A model flying club plays drone soccer in a netted sports hall. Its teams need a drone soccer ball quadcopter: a radio-controlled machine inside an open ball cage that is rammed, dropped and flown again all evening. The pilot must tell the ball's tail from its nose at a distance, and the team's coloured light must be seen from every side.

The club builds the balls itself, with desktop printers and hand tools, in volunteers' evenings. There is no money for moulds; a few small parts may be ordered outside. The ball should be cheap to build and cheaper to repair. Broken cage pieces must be changed at the side of the court.

The club already owns its battery packs and chargers, so the ball must take these packs: 15.2 V, 650 mAh, 60 x 30 x 24 mm, 62 g, with XT30 plugs good for 30 A peak. A pack must go in and out without taking the cage apart. Settings are changed through a USB-C lead, also with the cage closed.

| Target or limit | Value |
|---|---|
| Yearly volume | 20 balls |
| Diameter over the widest points (class rule) | 200 to 220 mm |
| Mass ready to fly (class rule) | 300 g at most |
| Lift in a burst | at least 2.5 times the weight |
| Play on one pack | one set of 3 minutes |
| Flat fall onto a hard floor | 0.5 m, then flies on |
| Hand pressing on top | 50 N |
| Changing a broken cage piece | by hand, no glue, within 10 minutes |
| Cost | cheap |

# The design

**What the game asks of 300 grams**

I aim at 270 g, which leaves 30 g for heavy prints and solder. Hovering then takes 0.27 x 9.81 / 4 = 0.66 N a rotor. A flat fall of 0.5 m brings 0.27 x 9.81 x 0.5 = 1.3 J, which the cage must absorb by bending. For the structure I take 65 times the weight: 40 N from the pack, and 130 N from everything the frame carries, pack included.

**A cage that comes apart instead of breaking**

A ball printed in two halves has few joints, but one broken bar scraps half a cage. I choose a truncated icosahedron of twelve small pentagons, joined at their corners by thirty soft sleeves. The hexagons are only openings. A break costs one pentagon, and the sleeves let the ball give.

The pentagons have 40 mm sides and the links are 42 mm long. That gives about 206 mm over the corners and 194 mm between opposite pentagons. The bars are 4.2 x 3.8 mm. They are printed in PCTG, the tough kind of PETG, because it bends where PLA snaps. Each corner has a 4.25 mm prong that goes 13.5 mm into a sleeve of 4 mm bore. The 0.25 mm of interference should hold to about 40 N, an estimate to be tried on the tube that is bought. Between the two prong tips, 4 mm of tube stays empty and acts as the hinge.

**Propellers in the widest plane**

Four 63 mm propellers turn on a 110 mm motor diagonal. Neighbouring tips are 77.8 - 63 = 15 mm apart, and the outer tips stay about 9 mm inside the sleeves. With 76 mm propellers the motors would have to stand at least 54 mm out for the tips to pass each other, which leaves under 4 mm to a cage that is meant to flex. With 51 mm propellers, hovering power rises by about 63/51, or 24%, and the packs are small already.

**Joining four arms to five bars**

At the ball's mid-height there are only slanting, soft sleeves. The nearest level, stiff members below it are the top bars of the five lower pentagons, 79 mm above the floor. Four arms can't meet five bars, so a ring joins them. It rests on the bars with a 1.7 mm lip and is held by two cable ties a bar. In a fall on the top, the ten ties share 130 N, so 13 N each against 80 N. The motors and hubs then lift the blades to within a millimetre of mid-height.

Ring, arms, motor seats and controller lugs are one ABS print. The motor bases may reach 85 to 90 C in hard play, an estimate, and PLA softens well below that. ABS softens near 100 C, which leaves little in hand: the seats must be measured in hard play, and if they creep under the screws, the frame must be of polycarbonate. The frame is printed top face down, so the arms bend along their layers and the motor cups open upward without support.

The arms are 9 mm deep, 6 mm wide inside the motors and 4 mm outside. With all 130 N at the hub, each arm takes 32.5 N on a 75 mm lever: 2,440 N mm over 81 mm³, or 30 MPa if solid, against about 35 MPa for printed ABS. Printing with 20% fill makes this worse, and the load that really sits out at the motors makes it better. The sum must be redone with both; if little is left under 35 MPa, the arms must be wider. A 6 mm deep arm would see 68 MPa.

**Where the pack can go**

On top of the controller, the pack's corners would stand in the propeller discs; above the discs it would block their air and make the ball top-heavy. So it hangs below. An ABS box, 24 mm high, holds it under the frame. The box also gives the strap a way through and offers walls for the receiver and capacitor. Its floor ends in two lips that stop the pack fore and aft. With 40 N at a lip's tip, the floor behind it sees 40 x 8 / 20 = 16 MPa.

A thin ABS tray under the pack meets the cage's bars before the cells do. It hangs 19.8 mm above them. If the cage uses just that travel with a steadily rising force, the peak is 2 x 1.324 / 0.0198 = 134 N. That half a metre is about where the tray touches is an estimate, still to be tested.

**Rotor torque and current**

The motors are bought 1604 outrunners of 3,800 rpm/V, with the propeller screwed to the bell and no gearing. At 40,000 rpm a rotor should lift about 2 N and take 20 mN m. The motor gives 15 mN m lastingly and 35 mN m in a burst, so top speed is for bursts; hovering takes about 7 mN m. Back-voltage at 40,000 rpm is 10.5 V, which leaves 4.7 V to drive the current. Two 2 x 5 x 2.5 mm ball bearings carry each shaft.

The pack gives about 5 A in a hover and 26 A at top speed. The controller measures this and takes the throttle back at the plug's 30 A.

**One board, one heat sink**

Four separate speed controllers would mean four more boards and their wiring. I put them on one 33 mm FR4 board with the flight processor, on silicone grommets. All 24 power transistors sit under one milled aluminium heat sink, in the air that the propellers stir between them. The FR4 boards, the sink and a laser-cut rubber pad for the pack are ordered outside; motors, propellers, receiver, light strip, ties and screws are catalogue parts.

**Wires that stay out of the blades**

Motor leads run along the tops of the arms. The USB wires, aerial and light-strip wires run low on the flanks of three arms, under ties. The USB board sits at the ring, where a plug reaches it through the cage. The strip's wires pass the ring's wall through a closed 3 mm hole, which leaves the wall's lower edge whole. A tie on the rear right arm takes the pull of the battery lead.

**Building and mending**

Inserts and motors go into the frame first. The 6 mm motor screws enter the 2.3 mm base by 2.2 mm, short of the windings. Then come the controller, the battery box from below, the wiring and the propellers. The cage is built round the ring one prong at a time, and the ring is tied last. To change a lower pentagon, cut its two ties first. The pack slides in endwise through a hexagon, which is about 66 mm across.

**Check against the brief**

- Volume, 20 a year: met; no piece needs a mould, and 15 prints a ball make 300 a year, about six a week.
- Diameter: met, about 206 mm over the corners and at most 208 mm over a cable tie's head.
- Mass: to be tested. The design mass is 270 g, but a heavy-side estimate is 299 g. That leaves 1 g for the stronger ring, the new ties and the plug's fixing; what they add beyond it must be saved on other parts. Weigh the first ball with all three.
- Lift: 8 / 2.65 = 3.0 times the weight, or 2.7 at 300 g; to be tested on a thrust stand.
- Three-minute set: to be tested, and tight. An average of 13 A empties all 0.65 Ah in three minutes. To keep a fifth in reserve, the average must stay near 10 A. I expect 13 A in free play, so the controller, which now counts the charge and warns, must also hold the set's average to 10 A. The model lacks that so far. It would leave full throttle for short bursts and take it back after them, which costs speed.
- Fall of 0.5 m: to be tested. The bottom pentagon may take a set; if it does, its bars must be thicker.
- 50 N on top: to be tested; it is well under the 134 N of the fall.
- Cage repair: no glue is met. By hand alone is to be tested for the seven pentagons that aren't tied to the ring, since the tied cage spreads less, and missed for the five that are, which need cutters and two new ties each. The ring's ties must become ones that open and close by hand and hold 80 N like the present ones, since a slanting fall can put most of the 130 N on one bar's two ties, up to 65 N each; its slots may have to grow for them. The ten minutes are to be tested.
- Pack: met; it fits and is changed with the cage closed.
- USB: to be tested with the club's lead, since the plug passes close beside a sleeve.
- Light: met from all round, with 356 degrees of the ring covered; from steeply above, the ring's flange hides it, and the club must still be asked whether it needs that view.
- Tail: to be tested from the pilots' places. An orange pentagon among yellow ones marks it, but apart from the web in its top corner it is only a rim 7 mm wide, and it also shows through the open cage from the nose. If it is too faint, its web must grow; if it misleads from the nose, its inside must be painted black.
- Cost: not costed; prints and bought parts must be added up and shown to the club.

Some weak spots remain. A sideways hit on a hard wall may start to yield the ring from about 70 N, near 1 m/s, so play stays inside nets. Two balls that meet head-on at 1 m/s each are hit as hard, so the ring must be made stronger; its section has to be worked out, and costs grams. Falls from playing height can break pentagons; they are wear parts. The low pack helps a rolling ball settle upright, but a ball lying on its top pentagon stays there, so the controller must learn to tip it over with reversed rotors. There is no fuse. The plugged battery lead can reach a propeller in a fall on the top unless its slack is tucked under the strap. A cut lead can start a fire, so the power plug must be fixed to the battery box, low enough to keep the lead out of the discs.

The model that follows has none of this yet. Next:

1. Find the plug's place with a club pack.
2. Try the new ties.
3. Size the ring with their slots in it and ram a test ball.
4. Set the throttle in flight tests.

All four hold up its release, and so do the tests, sums and changes above.

design.py (build123d, millimetres) builds the pieces and their assembly, and ends with product, the parts list, where each made piece names the folder of its shop programs. Its other words: bodies: what moves as one, the first standing still; joins: how the copies of a body hold; joints: a tree, each at 0 in the pose drawn; flexible: thin and springy; cables: drawn only; order: each copy with the way it comes from, and how far; show: about six seconds of the product at work; in_place: wound, tied or threaded where it sits; yearly: how many are made in a year; spec: the ratings, loads, sizes and flows of such a product; drives: what moves each axis; balances: it walks, flies, swims or balances. Part 1 of 2:

FILE: design.py
"""A quadcopter in a 20 cm cage of twelve pentagons and thirty soft sleeves, for drone soccer."""
import math

from build123d import *


SIDE = 40  # a pentagon's side, between corner centres
BAR_W, BAR_T, BAR_ROUND = 4.2, 3.8, 1.4
CORNER_INSIDE, CORNER_OUTSIDE = 4, 4
SHOULDER = 5.5  # from the corner centre to the sleeve's end
PRONG_L, PRONG_TIP = 19, 1.6  # the round tip finds the mouth of a sleeve that is held aslant
PRONG_D = 4.25  # 0.25 tight in the sleeve: it pulls out at about 40 N
ROOT_D, ROOT_L = 5, 1.5  # the prong's root thickens toward the knuckle
SLEEVE_D, SLEEVE_BORE, SLEEVE_L = 6, 4, 31  # polyurethane tube 4 x 6
# The knuckle flares from the sleeve's end into the two bars: (along the prong, lean, half width, half height)
KNUCKLE = [(SHOULDER, 1, 3, 3), (3.9, 1, 3.15, 2.95), (2.2, 0.7, 3.6, 2.6), (0.4, 0.3, 4.25, 2.05), (-1.6, 0, 5.1, 1.7)]
MARKER_DOME, MARKER_WEB, MARKER_RIM, MARKER_ARCH_R, MARKER_ARCH_TOP = 150, 1.2, 5, 60, 9.5
LINK = SLEEVE_L + 2 * SHOULDER
ROW_TILT = math.degrees(math.atan(2))
DIP = ROW_TILT / 2  # of a prong, from its pentagon's plane
APOTHEM = SIDE / 2 / math.tan(math.radians(36))
CORNER_R = SIDE / 2 / math.sin(math.radians(36))
FACE_R = (LINK + 2 * SIDE) * math.sin(math.radians(72)) - SIDE * math.sin(math.radians(DIP))
CENTRE_Z = FACE_R + BAR_T / 2
HEADING = -18  # the nose; the marker is at the tail

# Frame: its top face is z = 0, the nose is +x
DECK_Z = 83
RING_R, RING_IN, RING_H, RING_WALL, FLANGE_T = 98, 88.5, 11, 2, 4.5
BAND_T, BAND_TOP, BAND_ARC = 0.6, -3, 31  # a raised band inside the ring, at nose and tail
ARM_H, ARM_W, SPOKE_W, ARM_BLEND = 9, 6, 4, 3
ARM_ANGLES = (45, 135, 225, 315)
MOTOR_R = 55
PAD_D, PAD_HOLE = 18, 4.5
PAD_FLOOR, PAD_RECESS = 3.5, 14.6  # room for the motor screws' heads
PLATFORM_R, LUG_D, LUG_T = 13, 7, 3
SPARE_PITCH, SPARE_HOLE = 20, 2  # the lugs also take a controller of the 20 x 20 pattern
SUPPORT_PCD, SUPPORT_SINK_D, SUPPORT_SINK = 19, 4.4, 4
INSERT_D, INSERT_L = 3, 4  # heat-set inserts M2 for the battery support's screws
M2_HOLE, M2_CLOSE = 2.4, 2.2  # ISO 273: medium in prints, fine in the propellers
WASHER_T, NUT_AF, NUT_T, NUT_H = 0.3, 4, 1.6, 2.2  # ISO 7089 and ISO 10511, M2
BAR_R = FACE_R * math.sin(math.radians(ROW_TILT)) + APOTHEM * math.cos(math.radians(ROW_TILT))  # the five bars that carry the ring
BAR_Z = CENTRE_Z - FACE_R * math.cos(math.radians(ROW_TILT)) + APOTHEM * math.sin(math.radians(ROW_TILT)) - DECK_Z
BAR_HALF = 2.25  # half of a tilted bar's height
SEAT_R = BAR_R - BAR_HALF
NOTCH_R, NOTCH_AT = 7.5, (100, 19.5)  # room for a knuckle and its sleeve
TIE_W, TIE_T, TIE_HEAD = 2.5, 0.9, (4.2, 4.2, 3)
TIE_SLOT, TIE_SLOT_R, TIE_SPACING = (1.4, 3.2), 93.2, 14
INNER_TIE_R, OUTER_TIE_R = 36, 68.5
LOOM, LOOM_Z = 2, -3.5  # thin leads run along an arm's flank, below the rotor
STRIP_W, STRIP_T, STRIP_END, STRIP_GAP = 5, 1.8, -6.5, 4  # its wired end and the gap, in degrees from the rear right arm
STRIP_R, STRIP_Z = RING_IN + RING_WALL, -RING_H + 0.5
FEED_D, FEED_Y, FEED_Z = 3, -5.6, -7  # a round hole for the strip's leads, which leaves the wall's lower edge whole

# Battery and its support
BATTERY = (60, 30, 24)
BATTERY_PAD, BATTERY_PLAY = (36, 30, 1), 0.5
SUPPORT_L, SUPPORT_W, SUPPORT_H, SUPPORT_WALL, SUPPORT_TOP, SUPPORT_FLOOR = 30, 30, 24, 1.6, 2.4, 2
LIP_T, LIP_H, LIP_ROUND = 2, 7, 1.5  # a lip at each end of the floor stops the pack
DRIVER_HOLE = 5.5  # screws, washers and driver pass through floor and pad
SUPPORT_HOLE, SUPPORT_HOLE_Z = 8, -12
STRAP_W, STRAP_T, STRAP_SLOT = 15, 1, (17, 2.6)
GUARD_FLOOR, GUARD_WALL, GUARD_H, GUARD_WINDOW = 1.4, 1.2, 4, (28, 16)
BATTERY_TOP = -ARM_H - SUPPORT_H - BATTERY_PAD[2]
RECEIVER, RECEIVER_Z = (18, 10, 3), -13  # on the support's front wall
PLUG, PLUG_L, SOCKET_L, PLUG_PITCH, PLUG_NOSE = (10.2, 5.2), 12, 5.5, 5, 5.5  # XT30
PLUG_AT, PLUG_TURN = (-15, -34, -41), -17

# Motor 1604: its mounting face is z = 0
MOTOR_PCD, PROP_PITCH_HOLES, PROP_SHAFT = 9, 5, 1.5  # four M2 on 9; two M2 5 apart round a 1.5 shaft
MOTOR_D, MOTOR_H, BASE_T, BASE_LUG = 20, 11, 2.3, 4.2
TUBE_D, TUBE_FOOT, TUBE_H = 6, 6.8, 8.3
BEARING_BORE, BEARING_D, BEARING_W, BEARING_RACE, BEARING_LOW = 2, 5, 2.5, 3.2, 0.6  # MR52ZZ
SHIELD_D, SHIELD_SINK = 4.3, 0.15  # the shields lie below the rings' faces, so that the clip bears on the inner ring alone
STATOR_D, STACK, STACK_Z, SLOTS, YOKE_D, TOOTH_W, SHOE_T = 16, 4, 3.9, 9, 8.4, 1.6, 0.7
COIL_IN, COIL_OUT, COIL_W, COIL_H = 4.4, 7, 3.1, 6
POLES, AIR_GAP, CAN_WALL, CAN_Z, CAN_H = 12, 0.15, 0.9, 3.1, 5.5
BELL_TOP, BELL_T, BELL_HUB, SPOKES = 10.3, 1.1, 8, 6
CLIP_D, CLIP_T, CLIP_GROOVE, SHAFT_STUD = 4, 0.4, 1.5, 4
LEAD_EXIT = 7.5

# Propeller, 63 mm, five blades: (radius, chord, sweep of the chord's middle, thickness)
PROP_PITCH, PROP_HUB_D, PROP_HUB_H, BLADE_Z, BLADES = 38, 10, 5.8, 3.3, 5
BLADE = [(3.6, 4.6, 0, 1.4), (6.5, 7.5, 0.9, 1.2), (10, 11, 2.1, 1.0), (15, 13.2, 2.9, 0.9), (20, 13, 2.8, 0.8), (26, 11, 1.8, 0.7), (31.2, 7.8, 0, 0.6)]
PROP_TURNS = (9, 63, 12, 66)  # where the first blades point

# Controller: its underside is z = 0, +x runs along the front left arm
BOARD, BOARD_T, BOARD_PITCH, BOARD_HOLE = 33, 1.6, 25.5, 3  # 25.5 x 25.5 all-in-one pattern
GROMMET_D, GROMMET_END = 5, 2.2  # 6.6 long when free; the lock nuts are set to squeeze them to 6
PHASE_PAD_R, PHASE_PADS, PHASE_HOLE = 14.9, (1.5, 4.7, 7.9), 1.3
TAB, TAB_ROUND = 4.5, 1  # the battery's pads stand out on a tab, wide apart and clear of the heat sink
BATTERY_PADS, BATTERY_HOLE = [(-18.8, y) for y in (2.2, 10.5)], 2.2
CAP_PADS, CAP_HOLE = [(-19.8, y) for y in (4.5, 8.2)], 0.9
RADIO_PADS = [(x, -15.2) for x in (3.4, 5.3, 7.2, 9.1)]
STRIP_PADS = [(15.2, y) for y in (-4.4, -6.3, -8.2)]
SIGNAL_HOLE = 0.7
FET, FET_PITCH, FET_H = 3.4, 4, 0.9
BOND, BOND_T = 19, 0.6  # thermal adhesive over the MOSFETs and between them
SINK_T, SINK_CHAMFER, SINK_CORNER, SINK_NOOK = 2.3, 0.5, 1, 1.7
SINK = [(-9.3, -11.4), (9.3, -11.4), (11.4, -8.5), (11.4, 0.4), (9.2, 2.6), (9.2, 12.8), (-0.8, 12.8), (-0.8, 10), (-9.6, 10), (-11.4, 8.4), (-11.4, 0), (-12.4, -1), (-12.4, -8.5)]
SINK_NOOKS = (4, 7, 10)  # its inside corners
SKIRT_W, SKIRT_Y = 1, 10.9
SKIRTS = [(0, -SKIRT_Y, 16), (4.2, SKIRT_Y, 6)]  # x, y, length
SINK_SEAT, SINK_RELIEF = (19.4, 2 * SKIRT_Y + SKIRT_W), 0.5  # beyond the MOSFETs the underside steps up, 0.5 clear of the tallest capacitor
CAP_D, CAP_H, CAP_LEG, CAP_PITCH, CAP_LEG_L = 10, 16, 1.8, 5, 3  # its legs are cut short and sleeved
CAP_X, CAP_Y, CAP_Z, CAP_TURN = -(SUPPORT_L + CAP_D) / 2, -7, -4, 45  # it lies against the battery support's rear wall, its vent clear of the floor and its fillet
CAP_TIE_Z, CAP_TIE_SPACING = -14, 6
SH_SOCKET, SH_PLUG, SH_AT = (6, 4.3, 2.9), (5, 5, 2), (-5.4, 13.7)  # JST SH, four ways
SH_PLUG_END, SH_GRIP = 4.1, 0.04  # from the socket's middle to the plug's back; its friction fit
USB_BOARD, USB_BOARD_R, USB_SH_X, USB_TIE_X = (19, 12, 1.6), 86, -6.6, -0.6
USB_Y, USB_TAPE = 1.1, (19, 4, 2.3)  # aside and raised, so that a USB-C plug of 12.35 x 6.5 passes ring and cage, and the ring's tie its slot
PHASE_WIRE, BATTERY_WIRE, CAP_WIRE, SIGNAL_WIRE, COAX = 1.5, 2.3, 1.4, 0.8, 1.1

ON_BASE = (Align.CENTER, Align.CENTER, Align.MIN)
UNDER = (Align.CENTER, Align.CENTER, Align.MAX)


def polar(r, angle):
    return r * math.cos(math.radians(angle)), r * math.sin(math.radians(angle))


def radius_of(vertex):
    return math.hypot(vertex.X, vertex.Y)


def make_prong():
    """A knuckle and its prong, from the corner centre along +x and dipping into the ball."""
    with BuildPart() as prong:
        for along, lean, half_w, half_h in KNUCKLE:
            x, z = polar(along, -DIP * (along > 0))
            with BuildSketch(Plane((x, 0, z), x_dir=(0, 1, 0), z_dir=Vector(1, 0, 0).rotate(Axis.Y, lean * DIP))):
                Ellipse(half_w, half_h)
        loft()
        with Locations(Rot(0, 90 + DIP, 0) * Pos(0, 0, SHOULDER - 1)):
            Cylinder(PRONG_D / 2, PRONG_L - SHOULDER + 1, align=ON_BASE)
        with Locations(Rot(0, 90 + DIP, 0) * Pos(0, 0, SHOULDER)):
            Cone(ROOT_D / 2, PRONG_D / 2, ROOT_L, align=ON_BASE)
        fillet(prong.faces().filter_by(GeomType.PLANE).sort_by(Axis.X)[-1].edges(), PRONG_TIP)
    return prong.part


def pentagon_outline(apothem, corner):
    with BuildSketch() as outline:
        RegularPolygon(apothem, 5, major_radius=False)
        fillet(outline.vertices(), corner)
    return outline.sketch


def make_pentagon():
    """The corner centres lie on z = 0; the outer face is +z."""
    prong, outside, inside = make_prong(), pentagon_outline(APOTHEM + BAR_W / 2, CORNER_OUTSIDE), pentagon_outline(APOTHEM - BAR_W / 2, CORNER_INSIDE)
    with BuildPart() as pentagon:
        extrude(outside - inside, amount=BAR_T / 2, both=True)
        fillet(pentagon.edges().filter_by(Plane.XY), BAR_ROUND)
        with PolarLocations(CORNER_R, 5):
            add(prong)
    return pentagon.part


def make_marker_pentagon():
    """A slightly domed pentagon with a web for the ball's number under its top corner."""
    prong, outside, inside = make_prong(), pentagon_outline(APOTHEM + BAR_W / 2, CORNER_OUTSIDE), pentagon_outline(APOTHEM - BAR_W / 2, CORNER_INSIDE)
    centre = Pos(0, 0, -math.sqrt(MARKER_DOME ** 2 - CORNER_R ** 2)) * Rot(90, 90, 0)
    with BuildSketch() as window:
        RegularPolygon(APOTHEM - MARKER_RIM, 5, major_radius=False)
        with Locations((MARKER_ARCH_TOP - MARKER_ARCH_R, 0)):
            Circle(MARKER_ARCH_R, mode=Mode.INTERSECT)
        fillet(window.vertices(), 1.5)
    with BuildPart() as hollow:
        extrude(inside, amount=SIDE / 2, both=True)
        with Locations(centre):
            Sphere(MARKER_DOME + BAR_T / 2 - MARKER_WEB, mode=Mode.INTERSECT)
    with BuildPart() as marker:  # printed in its curve, not hot-formed
        extrude(outside, amount=SIDE / 2, both=True)
        with Locations(centre):
            Sphere(MARKER_DOME + BAR_T / 2, mode=Mode.INTERSECT)
            Sphere(MARKER_DOME - BAR_T / 2, mode=Mode.SUBTRACT)
        fillet([e for f in marker.faces().filter_by(GeomType.SPHERE) for e in f.edges()], BAR_ROUND)
        add(hollow.part, mode=Mode.SUBTRACT)
        extrude(window.sketch, amount=SIDE / 2, both=True, mode=Mode.SUBTRACT)
        with PolarLocations(CORNER_R, 5):
            add(prong)
    return marker.part


def make_sleeve():
    with BuildPart() as sleeve:
        with BuildSketch():
            Circle(SLEEVE_D / 2)
            Circle(SLEEVE_BORE / 2, mode=Mode.SUBTRACT)
        extrude(amount=SLEEVE_L / 2, both=True)
    return sleeve.part


def make_frame():
    lug_r = BOARD_PITCH / math.sqrt(2)
    with BuildPart() as frame:
        with BuildSketch() as cross:
            Circle(STRIP_R)
            Circle(RING_IN, mode=Mode.SUBTRACT)
            Circle(PLATFORM_R)
            for angle in ARM_ANGLES[:2]:
                Rectangle(2 * MOTOR_R, ARM_W, rotation=angle)
                Rectangle(2 * RING_IN + RING_WALL, SPOKE_W, rotation=angle)
            with PolarLocations(MOTOR_R, 4, ARM_ANGLES[0]):
                Circle(PAD_D / 2)
            roots = [v for v in cross.vertices() if abs(abs(v.X) - abs(v.Y)) < ARM_W]
            fillet([v for v in roots if radius_of(v) < MOTOR_R], ARM_BLEND)
            fillet([v for v in cross.vertices() if abs(abs(v.X) - abs(v.Y)) < SPOKE_W and radius_of(v) > MOTOR_R], ARM_BLEND / 2)
        extrude(amount=-ARM_H)
        with BuildSketch(Plane.XZ):  # the ring: a flange over a wall for the light strip
            Polygon((RING_IN, 0), (RING_IN, -RING_H), (STRIP_R, -RING_H), (STRIP_R, -FLANGE_T), (RING_R - 1, -FLANGE_T), (RING_R, 1 - FLANGE_T), (RING_R, 0), align=None)
        revolve(axis=Axis.Z)
        for bearing in (0, 180):
            with BuildSketch(Plane.XZ.rotated((0, 0, bearing - BAND_ARC / 2))):
                Polygon((RING_IN, BAND_TOP), (RING_IN - BAND_T, BAND_TOP - BAND_T), (RING_IN - BAND_T, -RING_H), (STRIP_R, -RING_H), (STRIP_R, BAND_TOP), align=None)
            revolve(axis=Axis.Z, revolution_arc=BAND_ARC)
        with BuildSketch() as lugs:  # four lugs for the controller
            Circle(PLATFORM_R - 0.5)
            for angle in (0, 90):
                SlotCenterToCenter(2 * lug_r, LUG_D, rotation=angle)
            fillet(lugs.vertices().filter_by(lambda v: radius_of(v) < PLATFORM_R), ARM_BLEND)
        extrude(amount=-LUG_T)
        with PolarLocations(0, 5):  # a seat for the top bar of each lower pentagon, and its two ties
            with Locations((SEAT_R, 0, BAR_Z + BAR_HALF)):
                Box(RING_H, SIDE + SLEEVE_D, RING_H, align=(Align.MIN, Align.CENTER, Align.MAX), mode=Mode.SUBTRACT)
            with Locations(NOTCH_AT, (NOTCH_AT[0], -NOTCH_AT[1])):
                Cylinder(NOTCH_R, 2 * RING_H, mode=Mode.SUBTRACT)
            with Locations((TIE_SLOT_R, TIE_SPACING / 2), (TIE_SLOT_R, -TIE_SPACING / 2)):
                Box(*TIE_SLOT, 2 * RING_H, mode=Mode.SUBTRACT)
        with PolarLocations(MOTOR_R, 4, ARM_ANGLES[0]):
            Hole(PAD_HOLE / 2)
            with PolarLocations(MOTOR_PCD / 2, 4, 45):
                Hole(M2_HOLE / 2)
            with Locations((0, 0, -PAD_FLOOR)):
                Cylinder(PAD_RECESS / 2, ARM_H, align=UNDER, mode=Mode.SUBTRACT)
        with PolarLocations(lug_r, 4):
            Hole(M2_HOLE / 2)
        with PolarLocations(SPARE_PITCH / math.sqrt(2), 4):
            Hole(SPARE_HOLE / 2)
        with PolarLocations(SUPPORT_PCD / 2, 4):
            CounterBoreHole(INSERT_D / 2, SUPPORT_SINK_D / 2, SUPPORT_SINK)
        with Locations(Rot(0, 0, ARM_ANGLES[2]) * Pos(STRIP_R, FEED_Y, FEED_Z) * Rot(0, 90, 0)):
            Cylinder(FEED_D / 2, 3 * RING_WALL, mode=Mode.SUBTRACT)
    return frame.part


def make_battery_support():
    """A short box, open on the left, that hangs under the platform; its top is z = 0. Its floor runs the pack's length and ends in two lips."""
    inside, tip = BATTERY[0] / 2 + BATTERY_PLAY, -SUPPORT_H - LIP_H
    with BuildPart() as support:
        with BuildSketch(Plane.XZ) as side:
            with BuildLine():
                Polyline((0, 0), (SUPPORT_L / 2, 0), (SUPPORT_L / 2, SUPPORT_FLOOR - SUPPORT_H), (inside + LIP_T, SUPPORT_FLOOR - SUPPORT_H), (inside + LIP_T, tip),
                         (inside + LIP_T / 2, tip), (inside, tip + LIP_T), (inside, -SUPPORT_H), (0, -SUPPORT_H))
                mirror(about=Plane.YZ)
            make_face()
            fillet([v for v in side.vertices() if abs(v.X) > 1 and v.Y > -SUPPORT_H - 1], LIP_ROUND)
        extrude(amount=SUPPORT_W / 2, both=True)
        with BuildSketch(Plane.XZ.offset(SUPPORT_W / 2 - SUPPORT_WALL)):
            with Locations((0, (SUPPORT_FLOOR - SUPPORT_H - SUPPORT_TOP) / 2)):
                RectangleRounded(SUPPORT_L - 2 * SUPPORT_WALL, SUPPORT_H - SUPPORT_TOP - SUPPORT_FLOOR, 0.6)
        extrude(amount=-SUPPORT_W, mode=Mode.SUBTRACT)
        with BuildSketch(Plane.XZ):
            with Locations((0, SUPPORT_HOLE_Z)):
                Circle(SUPPORT_HOLE / 2)
            with Locations((0, -SUPPORT_H + SUPPORT_FLOOR + STRAP_SLOT[1] / 2)):
                RectangleRounded(*STRAP_SLOT, 0.8)
        extrude(amount=SUPPORT_W, mode=Mode.SUBTRACT)
        with BuildSketch(Plane.YZ):  # slots in the rear wall for the capacitor's tie
            with Locations((CAP_Y, CAP_TIE_Z)):
                with GridLocations(CAP_TIE_SPACING, 0, 2, 1):
                    Rectangle(*TIE_SLOT)
        extrude(amount=-SUPPORT_L, mode=Mode.SUBTRACT)
        with PolarLocations(SUPPORT_PCD / 2, 4):
            Hole(M2_HOLE / 2, SUPPORT_TOP)
            with Locations((0, 0, -SUPPORT_H)):
                Cylinder(DRIVER_HOLE / 2, SUPPORT_FLOOR, align=ON_BASE, mode=Mode.SUBTRACT)
    return support.part


def make_battery_pad():
    with BuildPart() as pad:
        with BuildSketch():
            RectangleRounded(*BATTERY_PAD[:2], 3)
            with PolarLocations(SUPPORT_PCD / 2, 4):
                Circle(DRIVER_HOLE / 2, mode=Mode.SUBTRACT)
        extrude(amount=BATTERY_PAD[2])
    return pad.part


def make_battery_guard():
    """A shallow tray under the pack, whose underside is z = 0. In a hard fall the cage's bars meet this and not the cells."""
    length, width = BATTERY[0] + BATTERY_PLAY, BATTERY[1] + BATTERY_PLAY
    with BuildPart() as guard:
        with BuildSketch(Plane.XY.offset(-GUARD_FLOOR)):
            RectangleRounded(length + 2 * GUARD_WALL, width + 2 * GUARD_WALL, 2 + GUARD_WALL)
            RectangleRounded(*GUARD_WINDOW, 3, mode=Mode.SUBTRACT)
        extrude(amount=GUARD_FLOOR + GUARD_H)
        with BuildSketch():
            RectangleRounded(length, width, 2)
        extrude(amount=GUARD_H, mode=Mode.SUBTRACT)
        with GridLocations(0, BATTERY[1] + STRAP_SLOT[1], 1, 2):  # the strap lies in these notches
            Box(*STRAP_SLOT, 2 * GUARD_H, mode=Mode.SUBTRACT)
    return guard.part


def make_battery():
    with BuildPart() as battery:
        Box(*BATTERY, align=UNDER)
        fillet(battery.edges(), 2)
    return battery.part


def make_battery_strap():
    """Hook-and-loop tape over the support's floor and round the battery and its guard; the battery's top is z = 0."""
    over, under = BATTERY_PAD[2] + SUPPORT_FLOOR, BATTERY[2] + GUARD_FLOOR
    with BuildPart() as strap:
        with BuildSketch(Plane.YZ):
            with Locations((0, (over - under) / 2)):
                RectangleRounded(BATTERY[1] + 2 * STRAP_T, under + over + 2 * STRAP_T, STRAP_T + 0.1)
                Rectangle(BATTERY[1], under + over, mode=Mode.SUBTRACT)
            with Locations((0, -under - 1.5 * STRAP_T)):
                Rectangle(BATTERY[1] - 4, STRAP_T)  # the overlap
        extrude(amount=STRAP_W / 2, both=True)
    return strap.part


def xt30_outline(less=0):
    with BuildSketch() as outline:
        Rectangle(PLUG[0] - 2 * less, PLUG[1] - 2 * less)
        chamfer(outline.vertices().group_by(Axis.X)[0], 1.3 - less / 2)  # the key, at the minus pole
    return outline.sketch


def make_power_plug():
    """The lead enters at z = 0; the shroud opens downward."""
    body, room = xt30_outline(), xt30_outline(0.6)
    with BuildPart() as plug:
        extrude(body, amount=-PLUG_L)
        extrude(Pos(0, 0, -PLUG_L) * room, amount=PLUG_NOSE, mode=Mode.SUBTRACT)
        with Locations((0, 0, -PLUG_L + PLUG_NOSE)):
            with GridLocations(PLUG_PITCH, 0, 2, 1):
                Cylinder(1, PLUG_NOSE - 1, align=UNDER)
    return plug.part


def make_battery_plug():
    body, nose = xt30_outline(), xt30_outline(0.6)
    with BuildPart() as plug:
        extrude(body, amount=-SOCKET_L)
        extrude(nose, amount=PLUG_NOSE - 0.2)
        with GridLocations(PLUG_PITCH, 0, 2, 1):
            Cylinder(1, PLUG_NOSE, align=ON_BASE, mode=Mode.SUBTRACT)
    return plug.part


def make_receiver():
    with BuildPart() as receiver:
        Box(RECEIVER[0], RECEIVER[2], RECEIVER[1])
        fillet(receiver.edges().filter_by(Axis.X), 0.8)
    return receiver.part


def make_light_strip():
    with BuildPart() as strip:
        with BuildSketch(Plane.XZ) as section:
            with Locations((STRIP_R, 0)):
                Rectangle(STRIP_T, STRIP_W, align=Align.MIN)
            fillet(section.vertices().group_by(Axis.X)[-1], STRIP_T - 0.4)
        revolve(axis=Axis.Z, revolution_arc=360 - STRIP_GAP)
    return strip.part


def make_tie(loop, head_at, head_turn):
    """A cable tie in the plane XZ, drawn tight round the corners in loop, with its tail cut off."""
    with BuildPart() as tie:
        with BuildSketch(Plane.XZ):
            inside = Polygon(*loop, align=None)
            offset(amount=TIE_T)
            add(inside, mode=Mode.SUBTRACT)
        extrude(amount=TIE_W / 2, both=True)
        with BuildSketch(Location((head_at[0], 0, head_at[1]), (0, head_turn, 0))):
            RectangleRounded(*TIE_HEAD[:2], 0.8)
        extrude(amount=TIE_HEAD[2])
    return tie.part


def make_ring_tie():
    inner = TIE_SLOT_R + TIE_T / 2
    under_bar = [(BAR_R + x, BAR_Z + z) for x, z in (polar(BAR_HALF + 0.1, a) for a in (-135, -105, -75, -45, -15, 15))]
    head = polar(BAR_HALF + 0.3, -60)
    return make_tie([(RING_R, 0), (inner, 0), (inner, -FLANGE_T), *under_bar], (BAR_R + head[0], BAR_Z + head[1]), 150)


def make_arm_tie(width, top=0, flank=0, flank_h=0):
    """Round an arm, the wires on its top, and those on its +x flank, which are so thick and high; the head is underneath."""
    half, wires = width / 2, 1.5 * PHASE_WIRE + 0.1
    beside = [(half + flank, LOOM_Z - flank_h / 2), (half + flank, LOOM_Z + flank_h / 2)] * bool(flank)
    above = [(wires, top), (-wires, top)] * bool(top)
    return make_tie([(-half, -ARM_H), (half, -ARM_H), *beside, (half, 0), *above, (-half, 0)], (0, -ARM_H - 0.2), 180)


def make_motor_lead_tie():
    return make_arm_tie(ARM_W, PHASE_WIRE + 0.1)


def make_harness_tie():
    return make_arm_tie(ARM_W, PHASE_WIRE + 0.1, LOOM, LOOM)


def make_battery_lead_tie():
    return make_arm_tie(ARM_W, PHASE_WIRE + 0.1, SIGNAL_WIRE + BATTERY_WIRE + 0.2, 3 * BATTERY_WIRE)


def make_signal_lead_tie():
    return make_arm_tie(SPOKE_W, 0, LOOM, 2 * LOOM)


def make_usb_tie():
    left, right, low, high = USB_Y + USB_BOARD[1] / 2, USB_Y - USB_BOARD[1] / 2, USB_TAPE[2], USB_TAPE[2] + USB_BOARD[2]
    return make_tie([(-SPOKE_W / 2, -ARM_H), (SPOKE_W / 2, -ARM_H), (left, low), (left, high), (right, high), (right, low)], (0, -ARM_H - 0.2), 180)


def make_capacitor_tie():
    """Round the can, whose axis is the origin, and through the wall at +x."""
    r, half, back = CAP_D / 2 + 0.06, (CAP_TIE_SPACING - TIE_T) / 2, CAP_D / 2 + SUPPORT_WALL
    loop = [(back, -half), (back, half), *(polar(r, a) for a in range(45, 316, 15))]
    neck = math.sqrt(r ** 2 - half ** 2)
    return make_tie([*loop[:2], (neck, half), *loop[2:], (neck, -half)], (-r - 0.2, 0), -90)


def make_usb_tape():
    with BuildPart() as tape:
        Box(*USB_TAPE, align=UNDER)
    return tape.part


def make_motor_base():
    with BuildPart() as base:
        with BuildSketch() as cross:
            Circle(TUBE_FOOT / 2 + 1)
            for angle in (45, 135):
                SlotCenterToCenter(MOTOR_PCD, BASE_LUG, rotation=angle)
            with PolarLocations(MOTOR_PCD / 2, 4, 45):
                Circle(1, mode=Mode.SUBTRACT)
        extrude(amount=BASE_T)
        Cylinder(TUBE_FOOT / 2, STACK_Z, align=ON_BASE)
        Cylinder(TUBE_D / 2, TUBE_H, align=ON_BASE)
        Hole(BEARING_D / 2 - 0.4)
        Cylinder(BEARING_D / 2, BEARING_LOW + BEARING_W, align=ON_BASE, mode=Mode.SUBTRACT)
        with Locations((0, 0, TUBE_H)):
            Hole(BEARING_D / 2, BEARING_W)
    return base.part


def make_stator_core():
    with BuildPart() as core:
        with BuildSketch(Plane.XY.offset(STACK_Z)):
            Circle(STATOR_D / 2)
            Circle(STATOR_D / 2 - SHOE_T, mode=Mode.SUBTRACT)
            with PolarLocations(STATOR_D / 2, SLOTS):
                Rectangle(4 * SHOE_T, 1.2, mode=Mode.SUBTRACT)  # slot openings
            with PolarLocations((STATOR_D - SHOE_T) / 4, SLOTS, 180):
                Rectangle((STATOR_D - SHOE_T) / 2, TOOTH_W)
            Circle(YOKE_D / 2)
            Circle(TUBE_D / 2, mode=Mode.SUBTRACT)
        extrude(amount=STACK)
    return core.part


def make_stator_windings():
    """Nine coils, their links under the yoke, and the lead-out toward -x."""
    low = STACK_Z + (STACK - COIL_H) / 2
    with BuildPart() as windings:
        for k in range(SLOTS):
            with BuildSketch(Plane.YZ.rotated((0, 0, 180 + 360 * k / SLOTS)).offset(COIL_IN)):
                with Locations((0, STACK_Z + STACK / 2)):
                    RectangleRounded(COIL_W, COIL_H, 1.2)
                    Rectangle(TOOTH_W, STACK, mode=Mode.SUBTRACT)
            extrude(amount=COIL_OUT - COIL_IN)
        with BuildSketch(Plane.XY.offset(low + 0.2)):
            Circle(COIL_IN + 0.6)
            Circle(COIL_IN - 0.6, mode=Mode.SUBTRACT)
        extrude(amount=0.6)
        with Locations((1 - LEAD_EXIT, 0, 0.1)):
            Box(2, 3 * PHASE_WIRE, PHASE_WIRE, align=ON_BASE)
        with Locations((-COIL_OUT + 0.7, 0, PHASE_WIRE)):
            Box(1, 1.4, low - PHASE_WIRE + 0.5, align=ON_BASE)
    return windings.part


def make_ring(outside, inside, height, z=0):
    with BuildPart() as ring:
        with BuildSketch(Plane.XY.offset(z)):
            Circle(outside / 2)
            Circle(inside / 2, mode=Mode.SUBTRACT)
        extrude(amount=height)
    return ring.part


def make_bearing_outer_ring():
    with BuildPart() as ring:
        Cylinder(BEARING_D / 2, BEARING_W, align=ON_BASE)
        Hole((BEARING_RACE + 0.1) / 2)
        with Locations((0, 0, 0), (0, 0, BEARING_W - SHIELD_SINK)):
            Cylinder(SHIELD_D / 2, SHIELD_SINK, align=ON_BASE, mode=Mode.SUBTRACT)
    return ring.part


def make_bearing_inner_ring():
    return make_ring(BEARING_RACE, BEARING_BORE, BEARING_W)


def make_flux_ring():
    return make_ring(MOTOR_D, MOTOR_D - 2 * CAN_WALL, CAN_H, CAN_Z)


def make_rotor_magnets():
    """Twelve arc magnets in their bed of glue."""
    with BuildPart() as magnets:
        with BuildSketch(Plane.XY.offset(STACK_Z - 0.2)):
            Circle(MOTOR_D / 2 - CAN_WALL)
            Circle(STATOR_D / 2 + AIR_GAP, mode=Mode.SUBTRACT)
            with PolarLocations(STATOR_D / 2 + AIR_GAP, POLES):
                Rectangle(1.2, 0.8, mode=Mode.SUBTRACT)
        extrude(amount=STACK + 0.4)
    return magnets.part


def make_motor_bell():
    r, rim, under = MOTOR_D / 2, CAN_Z + CAN_H, BELL_TOP - BELL_T
    with BuildPart() as bell:
        with BuildSketch(Plane.XZ):
            Polygon((BEARING_BORE / 2, TUBE_H), (BEARING_RACE / 2 - 0.1, TUBE_H), (BEARING_RACE / 2 - 0.1, rim), (BELL_HUB / 2, rim), (BELL_HUB / 2, under), (r - 1.8, under),
                    (r - 1.4, rim - 0.5), (r - CAN_WALL, rim - 0.5), (r - CAN_WALL, rim), (r, rim), (r, rim + 0.4), (r - 1.6, BELL_TOP), (BELL_HUB / 2 + 0.6, BELL_TOP),
                    (BELL_HUB / 2, MOTOR_H), (BEARING_BORE / 2, MOTOR_H), align=None)
        revolve(axis=Axis.Z)
        with BuildSketch(Plane.XY.offset(rim)) as windows:
            Circle(r - 1.9)
            Circle(BELL_HUB / 2 + 0.8, mode=Mode.SUBTRACT)
            with PolarLocations(r / 2, SPOKES):
                Rectangle(r, 1.5, mode=Mode.SUBTRACT)
            fillet(windows.vertices(), 0.7)
        extrude(amount=MOTOR_H, mode=Mode.SUBTRACT)
        with GridLocations(PROP_PITCH_HOLES, 0, 2, 1):
            Hole(1)
    return bell.part


def make_motor_shaft():
    with BuildPart() as shaft:
        with Locations((0, 0, -0.4)):
            Cylinder(BEARING_BORE / 2, MOTOR_H + 0.4, align=ON_BASE)
        Cylinder(PROP_SHAFT / 2, MOTOR_H + SHAFT_STUD, align=ON_BASE)
        chamfer(shaft.edges().sort_by(Axis.Z)[-1], 0.2)
        with BuildSketch(Plane.XY.offset(BEARING_LOW)):
            Circle(BEARING_BORE)
            Circle(CLIP_GROOVE / 2, mode=Mode.SUBTRACT)
        extrude(amount=-CLIP_T - 0.05, mode=Mode.SUBTRACT)
    return shaft.part


def make_shaft_clip():
    with BuildPart() as clip:
        with BuildSketch(Plane.XY.offset(BEARING_LOW - CLIP_T - 0.03)):
            Circle(CLIP_D / 2)
            Circle(CLIP_GROOVE / 2, mode=Mode.SUBTRACT)
            with Locations((CLIP_D / 2, 0)):
                Rectangle(CLIP_D, 0.8 * CLIP_GROOVE, mode=Mode.SUBTRACT)
        extrude(amount=CLIP_T)
    return clip.part


def make_ccw_propeller():
    """Turns anticlockwise seen from above: the leading edge is the high one."""
    with BuildPart() as blade:
        for r, chord, sweep, thick in BLADE:
            pitch = min(math.degrees(math.atan(PROP_PITCH / (2 * math.pi * r))), 42)
            with BuildSketch(Plane.YZ.offset(r)):
                with BuildLine(Location((sweep, BLADE_Z), pitch)):
                    camber = 0.04 * chord
                    Line((chord / 2, -0.15), (chord / 2, 0.15))
                    ThreePointArc((chord / 2, 0.15), (0, camber + thick / 2), (-chord / 2, 0.15))
                    Line((-chord / 2, 0.15), (-chord / 2, -0.15))
                    ThreePointArc((-chord / 2, -0.15), (0, camber - thick / 2), (chord / 2, -0.15))
                make_face()
        loft()
    with BuildPart() as propeller:
        Cylinder(PROP_HUB_D / 2, PROP_HUB_H, align=ON_BASE)
        with PolarLocations(0, BLADES):
            add(blade.part)
        Hole(PROP_SHAFT / 2)
        with GridLocations(PROP_PITCH_HOLES, 0, 2, 1):
            Hole(M2_CLOSE / 2)
    return propeller.part


def make_cw_propeller():
    other = make_ccw_propeller()
    with BuildPart() as propeller:
        add(other)
        mirror(about=Plane.XZ, mode=Mode.REPLACE)
    return propeller.part


def phase_pads(motor):
    """The three pads of a motor on the controller; motors count anticlockwise from the front left."""
    way = 1 if motor < 2 else -1
    return [(way * PHASE_PAD_R, way * d) if motor % 2 == 0 else (way * d, way * PHASE_PAD_R) for d in PHASE_PADS]


def make_controller_board():
    with BuildPart() as board:
        with BuildSketch() as plan:
            RectangleRounded(BOARD, BOARD, (BOARD - BOARD_PITCH) / 2)
            Rectangle(BOARD / 2 + TAB, BOARD_PITCH / 2, align=(Align.MAX, Align.MIN))
            fillet([v for v in plan.vertices() if v.X < 0.1 - BOARD / 2 and v.Y > -1], TAB_ROUND)
            with GridLocations(BOARD_PITCH, BOARD_PITCH, 2, 2):
                Circle(BOARD_HOLE / 2, mode=Mode.SUBTRACT)
            for places, d in (([p for m in range(4) for p in phase_pads(m)], PHASE_HOLE), (BATTERY_PADS, BATTERY_HOLE), (CAP_PADS, CAP_HOLE), (RADIO_PADS + STRIP_PADS, SIGNAL_HOLE)):
                with Locations(*places):
                    Circle(d / 2, mode=Mode.SUBTRACT)
        extrude(amount=BOARD_T)
    return board.part


def make_usb_board():
    with BuildPart() as board:
        with BuildSketch():
            RectangleRounded(*USB_BOARD[:2], 1)
        extrude(amount=USB_BOARD[2])
    return board.part


def heat_sink_outline():
    with BuildSketch() as plan:
        Polygon(*SINK, align=None)
        for k, corner in enumerate(SINK):
            fillet(min(plan.vertices(), key=lambda v: math.dist((v.X, v.Y), corner)), SINK_NOOK if k in SINK_NOOKS else SINK_CORNER)
    return plan.sketch


def make_heat_sink():
    """Stands on its two skirts, on z = 0."""
    plan = heat_sink_outline()
    with BuildPart() as sink:
        extrude(Pos(0, 0, FET_H + BOND_T) * plan, amount=SINK_T)
        chamfer(sink.edges().group_by(Axis.Z)[-1], SINK_CHAMFER)
        with BuildSketch(Plane.XY.offset(FET_H + BOND_T)):
            Rectangle(BOARD, BOARD)
            Rectangle(*SINK_SEAT, mode=Mode.SUBTRACT)
        extrude(amount=SINK_RELIEF, mode=Mode.SUBTRACT)
        for x, y, length in SKIRTS:
            with Locations((x, y)):
                Box(length, SKIRT_W, FET_H + BOND_T, align=ON_BASE)
    return sink.part


def make_thermal_adhesive():
    """Cured on the MOSFETs' backs and in the lanes between them; the board's top is z = 0."""
    with BuildPart() as bond:
        with BuildSketch():
            RectangleRounded(BOND, BOND, 2)
        extrude(amount=FET_H + BOND_T)
        with Locations(*[cell for cell in GridLocations(FET_PITCH, FET_PITCH, 5, 5) if cell.position.length]):
            Box(FET, FET, FET_H, align=ON_BASE, mode=Mode.SUBTRACT)
    return bond.part


def make_grommet():
    with BuildPart() as grommet:
        Cylinder(GROMMET_D / 2, 2 * GROMMET_END + BOARD_T, align=ON_BASE)
        fillet(grommet.edges().filter_by(GeomType.CIRCLE), 0.6)
        Hole(1)
        with BuildSketch(Plane.XY.offset(GROMMET_END)):
            Circle(GROMMET_D)
            Circle(BOARD_HOLE / 2, mode=Mode.SUBTRACT)
        extrude(amount=BOARD_T, mode=Mode.SUBTRACT)
    return grommet.part


def make_capacitor():
    """The can's top is z = 0; each leg is soldered to a flexible lead, under a shrink sleeve."""
    with BuildPart() as capacitor:
        Cylinder(CAP_D / 2, CAP_H, align=UNDER)
        fillet(capacitor.edges().filter_by(GeomType.CIRCLE), 0.7)
        with Locations((0, 0, -2.5)):
            Torus(CAP_D / 2 + 0.4, 0.8, mode=Mode.SUBTRACT)  # the crimp round the bung
        with GridLocations(0, CAP_PITCH, 1, 2):
            Cylinder(CAP_LEG / 2, CAP_LEG_L, align=ON_BASE)
    return capacitor.part


def make_signal_socket():
    """Opens toward +y."""
    with BuildPart() as socket:
        Box(*SH_SOCKET, align=ON_BASE)
        with Locations((0, 1.6, 0.45)):
            Box(*SH_PLUG, align=ON_BASE, mode=Mode.SUBTRACT)
    return socket.part


def make_signal_plug():
    with BuildPart() as plug:
        with Locations((0, 1.6, 0.45)):
            Box(SH_PLUG[0] + SH_GRIP, *SH_PLUG[1:], align=ON_BASE)
        with Locations((0, 3.6, 0.45)):
            Box(SH_SOCKET[0], 1, SH_PLUG[2], align=ON_BASE)  # the finger grip
    return plug.part


def make_screw(length):
    """ISO 4762 M2."""
    with BuildPart() as screw:
        Cylinder(1.9, 2, align=ON_BASE)
        Cylinder(1, length, align=UNDER)
        chamfer(screw.edges().group_by(Axis.Z)[0] + screw.edges().group_by(Axis.Z)[-1], 0.2)
        with BuildSketch(Plane.XY.offset(2)):
            RegularPolygon(0.75, 6, major_radius=False)
        extrude(amount=-1.1, mode=Mode.SUBTRACT)
    return screw.part


def make_nut():
    """ISO 10511 M2, with a nylon insert."""
    with BuildPart() as nut:
        with BuildSketch():
            RegularPolygon(NUT_AF / 2, 6, major_radius=False)
        extrude(amount=NUT_T)
        Cylinder(NUT_AF / 2 - 0.1, NUT_H, align=ON_BASE)
        chamfer(nut.edges().sort_by(Axis.Z)[-1], 0.3)
        Hole(1)
    return nut.part


def make_washer():
    """ISO 7089 M2."""
    return make_ring(5, 2.2, WASHER_T)


def make_insert():
    """Heat-set, M2."""
    return make_ring(INSERT_D, 2, INSERT_L, -INSERT_L)

# Places
BALL = Pos(0, 0, CENTRE_Z) * Rot(0, 0, HEADING)
OUT, FLIP = Pos(0, 0, FACE_R), Rot(180, 0, 0)
TOP = BALL * Rot(0, 0, 180) * OUT
UPPER = [BALL * Rot(0, 0, 180 + 72 * k) * Rot(0, ROW_TILT, 0) * OUT * Rot(0, 0, 180) for k in range(5)]  # the first is the marker
LOWER = [BALL * Rot(0, 0, 72 * k) * Rot(0, 180 - ROW_TILT, 0) * OUT for k in range(5)]
BOTTOM = BALL * FLIP * OUT
FACES = [*LOWER, BOTTOM, *UPPER[1:], TOP, UPPER[0]]
CORNERS = [[(face * Pos(*polar(CORNER_R, 72 * k))).position for k in range(5)] for face in FACES]
LINKS = [(i, j, a, b) for j in range(12) for i in range(j) for a in CORNERS[i] for b in CORNERS[j] if (a - b).length < LINK + 1]
DECK = Pos(0, 0, DECK_Z) * Rot(0, 0, HEADING)
ARMS = [DECK * Rot(0, 0, angle) for angle in ARM_ANGLES]
MOTORS = [arm * Pos(MOTOR_R, 0) for arm in ARMS]
ROTORS = [Pos(motor.position) * Rot(0, 0, turn) for motor, turn in zip(MOTORS, PROP_TURNS)]
BEARINGS = [Pos(0, 0, z) for z in (BEARING_LOW, TUBE_H - BEARING_W)]
MOTOR_HOLES = [motor * Pos(*polar(MOTOR_PCD / 2, a), -PAD_FLOOR) * FLIP for motor in MOTORS for a in (45, 135, 225, 315)]
PCB = ARMS[0] * Pos(0, 0, GROMMET_END)
LUGS = [DECK * Pos(*polar(BOARD_PITCH / math.sqrt(2), 90 * k)) for k in range(4)]
HANGERS = [DECK * Pos(*polar(SUPPORT_PCD / 2, 90 * k), -ARM_H) * FLIP for k in range(4)]
SUPPORT = DECK * Pos(0, 0, -ARM_H)
PACK = DECK * Pos(0, 0, BATTERY_TOP)
RADIO = SUPPORT * Pos((SUPPORT_L + RECEIVER[2]) / 2, 0, RECEIVER_Z) * Rot(0, 0, 90)
CAN = SUPPORT * Pos(CAP_X, CAP_Y, CAP_Z) * Rot(0, 0, CAP_TURN)
POWER = DECK * Pos(*PLUG_AT) * Rot(0, 0, PLUG_TURN)
USB = ARMS[1] * Pos(USB_BOARD_R, USB_Y, USB_TAPE[2])
SOCKETS = [PCB * Pos(*SH_AT, BOARD_T), USB * Pos(USB_SH_X, 0, USB_BOARD[2]) * Rot(0, 0, 90)]
ACROSS = Rot(0, 0, 90)
FLANKS = [Rot(0, 0, 90 * side) for side in (-1, 1, -1)]  # the side of the first three arms on which leads run

if __name__ == "__main__":
    pentagon, sleeve, nut, washer, grommet, ring_tie = make_pentagon(), make_sleeve(), make_nut(), make_washer(), make_grommet(), make_ring_tie()
    base, core, windings, outer, inner = make_motor_base(), make_stator_core(), make_stator_windings(), make_bearing_outer_ring(), make_bearing_inner_ring()
    bell, flux_ring, magnets, shaft, clip = make_motor_bell(), make_flux_ring(), make_rotor_magnets(), make_motor_shaft(), make_shaft_clip()
    cw, ccw, socket, plug = make_cw_propeller(), make_ccw_propeller(), make_signal_socket(), make_signal_plug()
    short_screw, long_screw, board_screw = make_screw(6), make_screw(8), make_screw(12)
    harness_tie, signal_tie, insert = make_harness_tie(), make_signal_lead_tie(), make_insert()
    assembly = Compound(children=[
        DECK * make_frame(),  # Frame-1
        *[face * pentagon for face in FACES[:11]],  # Pentagon
        FACES[11] * make_marker_pentagon(),  # Marker pentagon-1
        *[Plane((a + b) / 2, z_dir=b - a).location * sleeve for _, _, a, b in LINKS],  # Sleeve
        *[DECK * Rot(0, 0, 72 * k) * Pos(0, side * TIE_SPACING / 2) * ring_tie for k in range(5) for side in (-1, 1)],  # Ring tie
        ARMS[2] * Rot(0, 0, STRIP_END + STRIP_GAP) * Pos(0, 0, STRIP_Z) * make_light_strip(),  # Light strip-1
        SUPPORT * make_battery_support(),  # Battery support-1
        *[place * insert for place in HANGERS],  # Insert
        *[place * Pos(0, 0, SUPPORT_TOP + WASHER_T) * long_screw for place in HANGERS],  # Support screw
        PACK * make_battery_pad(),  # Battery pad-1
        PACK * make_battery(),  # Battery-1
        PACK * Pos(0, 0, -BATTERY[2]) * make_battery_guard(),  # Battery guard-1
        PACK * make_battery_strap(),  # Battery strap-1
        POWER * make_power_plug(),  # Power plug-1
        POWER * Pos(0, 0, -PLUG_L) * make_battery_plug(),  # Battery plug-1
        RADIO * make_receiver(),  # Receiver-1
        *[place * base for place in MOTORS],  # Motor base
        *[place * core for place in MOTORS],  # Motor stator
        *[place * windings for place in MOTORS],  # Motor windings
        *[place * at * outer for place in MOTORS for at in BEARINGS],  # Motor bearing outer ring
        *[place * at * inner for place in ROTORS for at in BEARINGS],  # Motor bearing inner ring
        *[place * bell for place in ROTORS],  # Motor bell
        *[place * flux_ring for place in ROTORS],  # Motor flux ring
        *[place * magnets for place in ROTORS],  # Motor rotor magnets
        *[place * shaft for place in ROTORS],  # Motor shaft
        *[place * clip for place in ROTORS],  # Motor clip
        *[place * washer for place in MOTOR_HOLES],  # Washer
        *[place * Pos(0, 0, SUPPORT_TOP) * washer for place in HANGERS],  # Washer
        *[place * Pos(0, 0, WASHER_T) * short_screw for place in MOTOR_HOLES],  # Motor screw
        *[place * Pos(0, 0, MOTOR_H) * cw for place in ROTORS[0::2]],  # Propeller CW
        *[place * Pos(0, 0, MOTOR_H) * ccw for place in ROTORS[1::2]],  # Propeller CCW
        *[place * Pos(side * PROP_PITCH_HOLES / 2, 0, MOTOR_H + PROP_HUB_H) * long_screw for place in ROTORS for side in (-1, 1)],  # Propeller screw
        PCB * make_controller_board(),  # Controller board-1
        PCB * Pos(0, 0, BOARD_T) * make_thermal_adhesive(),  # Thermal adhesive-1
        PCB * Pos(0, 0, BOARD_T) * make_heat_sink(),  # Heat sink-1
        CAN * make_capacitor(),  # Capacitor-1
        *[place * grommet for place in LUGS],  # Grommet
        *[place * Pos(0, 0, 2 * GROMMET_END + BOARD_T) * board_screw for place in LUGS],  # Controller screw
        *[place * Pos(0, 0, -LUG_T) * FLIP * nut for place in LUGS],  # Nut
        USB * make_usb_board(),  # USB board-1
        *[place * socket for place in SOCKETS],  # Signal socket
        *[place * plug for place in SOCKETS],  # Signal plug
        USB * Pos(0, -USB_Y) * make_usb_tape(),  # USB board tape-1
        ARMS[1] * Pos(USB_BOARD_R + USB_TIE_X, 0) * ACROSS * make_usb_tie(),  # USB board tie-1
        SUPPORT * Pos(CAP_X, CAP_Y, CAP_TIE_Z) * Rot(90, 0, 0) * make_capacitor_tie(),  # Capacitor tie-1
        *[arm * Pos(INNER_TIE_R, 0) * flank * harness_tie for arm, flank in zip(ARMS[:2], FLANKS)],  # Harness tie
        ARMS[2] * Pos(INNER_TIE_R, 0) * FLANKS[2] * make_battery_lead_tie(),  # Battery lead tie-1
        ARMS[3] * Pos(INNER_TIE_R, 0) * ACROSS * make_motor_lead_tie(),  # Motor lead tie-1
        *[arm * Pos(OUTER_TIE_R, 0) * flank * signal_tie for arm, flank in zip(ARMS, FLANKS)],  # Signal lead tie
    ])

MOTOR = "brushless outrunner motor 1604, 3800 KV, 4S, 15 A, shaft 1.5"
TIE = {"bought": "cable tie 2.5 x 100, nylon, 80 N", "material": "pa66", "finish": "black nylon", "grams": 0.15, "flexible": True}
STATOR_PARTS = ("Motor base", "Motor stator", "Motor windings")
ROTOR_PARTS = ("Motor bell", "Motor flux ring", "Motor rotor magnets", "Motor shaft", "Motor clip")
ROTOR_NAMES = ("front left rotor", "rear left rotor", "rear right rotor", "front right rotor")
PROPELLERS = ("Propeller CW-1", "Propeller CCW-1", "Propeller CW-2", "Propeller CCW-2")
FACE_NAMES = [f"Pentagon-{k + 1}" for k in range(11)] + ["Marker pentagon-1"]
ARM_TIES = ["Harness tie-1", "Harness tie-2", "Battery lead tie-1", "Motor lead tie-1", "Signal lead tie-1", "Signal lead tie-2", "Signal lead tie-3"]
UP, DOWN = [0, 0, 1], [0, 0, -1]
BLACK, RED, ORANGE, YELLOW, WHITE = "#161616", "#d02030", "#f07820", "#e8d040", "#eeeeee"


def copies(name, count, first=1):
    return [f"{name}-{first + k}" for k in range(count)]


def xyz(vector):
    return [round(c, 3) for c in vector]


def shift(place, *move):
    return xyz((place * Pos(*move)).position - place.position)


def on(place, *points):
    return [(place * Pos(*p)).position for p in points]


def lead(d, colour, points):
    """A wire that runs smoothly through the points. The second and the last but one only aim its ends."""
    ends = [points[1] - points[0], points[-1] - points[-2]]
    points = [points[0], *points[2:-2], points[-1]]
    ways = [(b - a).normalized() * (c - b).length + (c - b).normalized() * (b - a).length for a, b, c in zip(points, points[1:], points[2:])]
    return {"d": d, "finish": f"{colour} rubber", "through": [["frame", xyz(p), xyz(w.normalized())] for p, w in zip(points, [ends[0], *ways, ends[1]])]}


def m2(x, y, top, bottom):
    return {"male": False, "d": 2, "pitch": 0.4, "from": [x, y, top], "to": [x, y, bottom]}


def motor_parts(m):
    return [f"{n}-{m + 1}" for n in STATOR_PARTS + ROTOR_PARTS] + copies("Motor bearing outer ring", 2, 2 * m + 1) + copies("Motor bearing inner ring", 2, 2 * m + 1)


def cage_steps(faces):
    """Each pentagon goes on with the sleeves that link it to those before it."""
    steps = []
    for k, face in enumerate(faces):
        for n, (i, j, a, b) in enumerate(LINKS):
            if face in (i, j) and {i, j} <= set(faces[:k + 1]):
                steps.append({"put": [f"Sleeve-{n + 1}"], "from": xyz((b - a if face == j else a - b).normalized()), "travel": PRONG_L})
        steps.append({"put": [FACE_NAMES[face]], "from": shift(FACES[face], 0, 0, 1), "travel": 30})
    return steps


def spin(clockwise, anticlockwise):
    return {"move": {name: 360 * (anticlockwise if m % 2 else -clockwise) for m, name in enumerate(ROTOR_NAMES)}, "seconds": 1.5, "steady": True}


def phase_leads(m):
    """Along the top of the arm, under its tie, and up onto the controller's pads."""
    side, top = (-1) ** m, GROMMET_END + BOARD_T + PHASE_WIRE / 2
    for k, pad in enumerate(PHASE_PADS):
        y, z = side * (k - 1) * PHASE_WIRE, PHASE_WIRE / 2 + 0.05
        yield lead(PHASE_WIRE, BLACK, on(ARMS[m], (MOTOR_R - LEAD_EXIT, y, z), (44, y, z), (INNER_TIE_R + 4, y, z), (INNER_TIE_R - 1, y, z), (INNER_TIE_R - 2, y, z), (18.5, side * (pad - 0.2), top + 0.2),
                                           (BOARD / 2, side * pad, top), (PHASE_PAD_R - 0.5, side * pad, top)))


def along_flank(side, out=0, up=0):
    """A loom's way along an arm: through the inner tie, round the motor's pad well below the rotor, and through the outer tie."""
    inner, outer, r = (ARM_W + LOOM) / 2 + out, (SPOKE_W + LOOM) / 2 + out, (PAD_D + LOOM) / 2 + out + 0.2
    round_pad = [(MOTOR_R + x, y) for x, y in (polar(r, a) for a in (130, 90, 55))]
    return [(x, side * y, LOOM_Z + up) for x, y in [(INNER_TIE_R - 1, inner), (INNER_TIE_R + 2, inner), *round_pad, (OUTER_TIE_R - 1, outer + 0.1)]]


def battery_leads():
    """From the tab, through a tie on the rear right arm that takes the pull, down to the plug; then from the other plug into the pack."""
    top, end, tied = GROMMET_END + BOARD_T + BATTERY_WIRE / 2, -BATTERY[0] / 2, -(ARM_W + BATTERY_WIRE) / 2 - SIGNAL_WIRE - 0.1
    for (x, y), side, colour in zip(BATTERY_PADS, (1, -1), (RED, BLACK)):
        pin, z = side * PLUG_PITCH / 2, LOOM_Z + 1.35 * side
        yield lead(BATTERY_WIRE, colour, on(ARMS[2], (-x, -y, top), (1 - x, -y, top), (23, -y * 0.9 - 0.5, top - 0.2), (31, tied - 0.4 + 0.4 * side, z + 2.6), (INNER_TIE_R, tied, z),
                                            (40.6 + side, tied, z - 4.2), (42.5 + 1.4 * side, tied + 2.6, -17), (37.5, 8 + 2 * side, -28 + 0.5 * side)) + on(POWER, (pin, 0, 1), (pin, 0, 0)))
        low = -PLUG_L - SOCKET_L
        yield lead(BATTERY_WIRE, colour, on(POWER, (pin, 0, low), (pin, 0, low - 1), (-10, 0, low - 11 - 1.3 * side))
                   + on(PACK, (end - 10 - 1.3 * side, -23 - side, -28 - side), (end - 12 - 1.3 * side, -11, -19), (end - 1, -2 + 2 * side, -13), (end, -2 + 2 * side, -13)))


def capacitor_leads():
    """Two bowed silicone wires, so that the controller floats free of the can."""
    for (x, y), side, colour in zip(CAP_PADS, (-1, 1), (RED, BLACK)):
        ends = on(PCB, (x, y, 0), (x, y, -1)) + on(CAN, (0, side * CAP_PITCH / 2, CAP_LEG_L + 1), (0, side * CAP_PITCH / 2, CAP_LEG_L))
        yield lead(CAP_WIRE, colour, [*ends[:2], (ends[0] + ends[3]) / 2 + Vector(shift(PCB, -1.4, 0, 0)), *ends[2:]])


def usb_leads():
    """Four wires along the rear left arm: side by side at the plugs, twisted between them."""
    start = (SH_AT[1] + SH_PLUG_END, -SH_AT[0], GROMMET_END + BOARD_T + SH_SOCKET[2] / 2)
    end = (USB_BOARD_R + USB_SH_X - SH_PLUG_END, USB_Y, USB_TAPE[2] + USB_BOARD[2] + SH_SOCKET[2] / 2)
    way = [start, (26, 4.8, 1), *along_flank(1), (70.3, 3.1, -2.4), (71.8, 3, 1.5), end]
    run, steps = Spline(*way, tangents=((1, 0, 0), (1, 0, 0))), 28
    for k, (colour, phase) in enumerate(((RED, 0), (WHITE, 90), (YELLOW, 270), (BLACK, 180))):
        points = []
        for n in range(steps + 1):
            t, flat = n / steps, max(1 - min(n, steps - n) / 4, 0)
            flat = flat * flat * (3 - 2 * flat)
            across, up = polar((LOOM - SIGNAL_WIRE) / 2 * (1 - flat), phase + 60 * min(max(n - 3, 0), 21))
            normal = (run % t).cross(Vector(0, 1, 0)).normalized()
            points.append(run @ t + normal.cross(run % t) * (across + flat * (1.5 - k) * (1 if t < 0.5 else -1)) + normal * up)
        yield lead(SIGNAL_WIRE, colour, on(ARMS[1], *[tuple(p) for p in (points[0], points[0] + (1, 0, 0), *points[1:-1], points[-1] - (1, 0, 0), points[-1])]))


def radio_leads():
    """Supply and serial line, looped from the controller's edge to the receiver; and the aerial along the front left arm."""
    top, end = BOARD_T + SIGNAL_WIRE / 2, RECEIVER[0] / 2
    for k, ((x, y), colour) in enumerate(zip(RADIO_PADS, (RED, YELLOW, WHITE, BLACK))):
        z = -2.4 + 1.6 * k
        yield lead(SIGNAL_WIRE, colour, on(PCB, (x, y, top), (x, y - 1, top), (x + 0.4, -19, top - 0.5), (5.5 + 1.4 * k, -23, -5))
                   + on(RADIO, (-end - 7.5 + 0.8 * k, -2 - 0.7 * k, 6 + k), (-end - 1, 0, z), (-end, 0, z)))
    loom = along_flank(-1, (COAX - LOOM) / 2 + 0.1)
    yield lead(COAX, BLACK, on(RADIO, (end, 0, 0), (end + 1, 0, 0)) + on(ARMS[0], (25, -3.4, -18), (29.5, -4, -8), *loom, *[(x, loom[-1][1], LOOM_Z) for x in (OUTER_TIE_R + 2, RING_IN - 4, RING_IN - 3)]))


def strip_leads():
    """Round the outside of the battery support, along the rear right arm, through the ring's hole and onto the three pads across the strip's end."""
    top, pads = BOARD_T + SIGNAL_WIRE / 2, Rot(0, 0, STRIP_END) * Pos(STRIP_R + STRIP_T / 2, 0, STRIP_Z + STRIP_W / 2)
    for k, ((x, y), colour) in enumerate(zip(STRIP_PADS, (RED, ORANGE, BLACK))):
        s = 0.85 * (k - 1)
        yield lead(SIGNAL_WIRE, colour, on(PCB, (x, y, top), (x + 1, y, top), (18, y - 0.1, top - 0.6), (21.5 + s, -7 - s, -6))
                   + on(DECK * Pos(0, 0, -s), (18, 15, -12), (8, 17.5, -12.5), (-8, 17.5, -12.5), (-18, 14.5, -12), (-24.5, 0, -8), (-23.6, -13, -5))
                   + on(ARMS[2], *along_flank(-1, (SIGNAL_WIRE - LOOM) / 2 + 0.05, -s), (OUTER_TIE_R + 2, -2.5, LOOM_Z - s), (80, -4, -6 - s), (RING_IN - 2, FEED_Y + 1, FEED_Z - s), (STRIP_R, FEED_Y - 0.6, FEED_Z - s))
                   + on(ARMS[2] * pads, (-0.2, 3.3, 0.8 - 1.1 * s), (0, 1, -1.9 * s), (0, 0, -1.9 * s)))


product = {
    "name": "Drone soccer ball quadcopter",
    "yearly": 20,
    "pieces": {
        # The pentagons are of PCTG, the tough kind of PETG, which bends where PLA snaps; the sleeves are of pneumatic polyurethane tube
        "Frame": {"folder": "frame", "material": "ABS", "finish": "#1b1b20 plastic"},
        "Battery support": {"folder": "battery_support", "material": "ABS", "finish": "#1b1b20 plastic"},
        "Battery guard": {"folder": "battery_guard", "material": "ABS", "finish": "#1b1b20 plastic"},
        "Pentagon": {"folder": "pentagon", "material": "PETG", "finish": "#f0d000 plastic"},
        "Marker pentagon": {"folder": "marker_pentagon", "material": "PETG", "finish": "#ff6a00 plastic"},
        "Sleeve": {"folder": "sleeve", "material": "TPU", "finish": "black rubber"},
        "Battery pad": {"folder": "battery_pad", "material": "rubber", "finish": "black rubber"},
        "Heat sink": {"folder": "heat_sink", "material": "aluminium 6061-T6", "finish": "#55389a anodised"},
        "Controller board": {"folder": "controller_board", "material": "FR4", "finish": "black plastic"},
        "USB board": {"folder": "usb_board", "material": "FR4", "finish": "black plastic"},
        "Motor base": {"bought": MOTOR, "material": "aluminium 7075", "finish": "black anodised", "grams": 0.9, "threads": [m2(*polar(MOTOR_PCD / 2, a), 0, BASE_T) for a in (45, 135, 225, 315)]},
        "Motor stator": {"bought": MOTOR, "material": "silicon steel", "finish": "#2d4a3c paint", "grams": 3.0},
        "Motor windings": {"bought": MOTOR, "material": "copper", "finish": "copper", "grams": 2.0},
        "Motor bearing outer ring": {"bought": MOTOR, "material": "bearing steel", "finish": "steel", "grams": 0.14},
        "Motor bearing inner ring": {"bought": MOTOR, "material": "bearing steel", "finish": "steel", "grams": 0.06},
        "Motor bell": {"bought": MOTOR, "material": "aluminium 7075", "finish": "#24404f anodised", "grams": 1.0, "threads": [m2(s * PROP_PITCH_HOLES / 2, 0, MOTOR_H, CAN_Z + CAN_H) for s in (-1, 1)]},
        "Motor flux ring": {"bought": MOTOR, "material": "steel", "finish": "nickel", "grams": 2.3},
        "Motor rotor magnets": {"bought": MOTOR, "material": "neodymium", "finish": "nickel", "grams": 1.4},
        "Motor shaft": {"bought": MOTOR, "material": "stainless steel", "finish": "steel", "grams": 0.3},
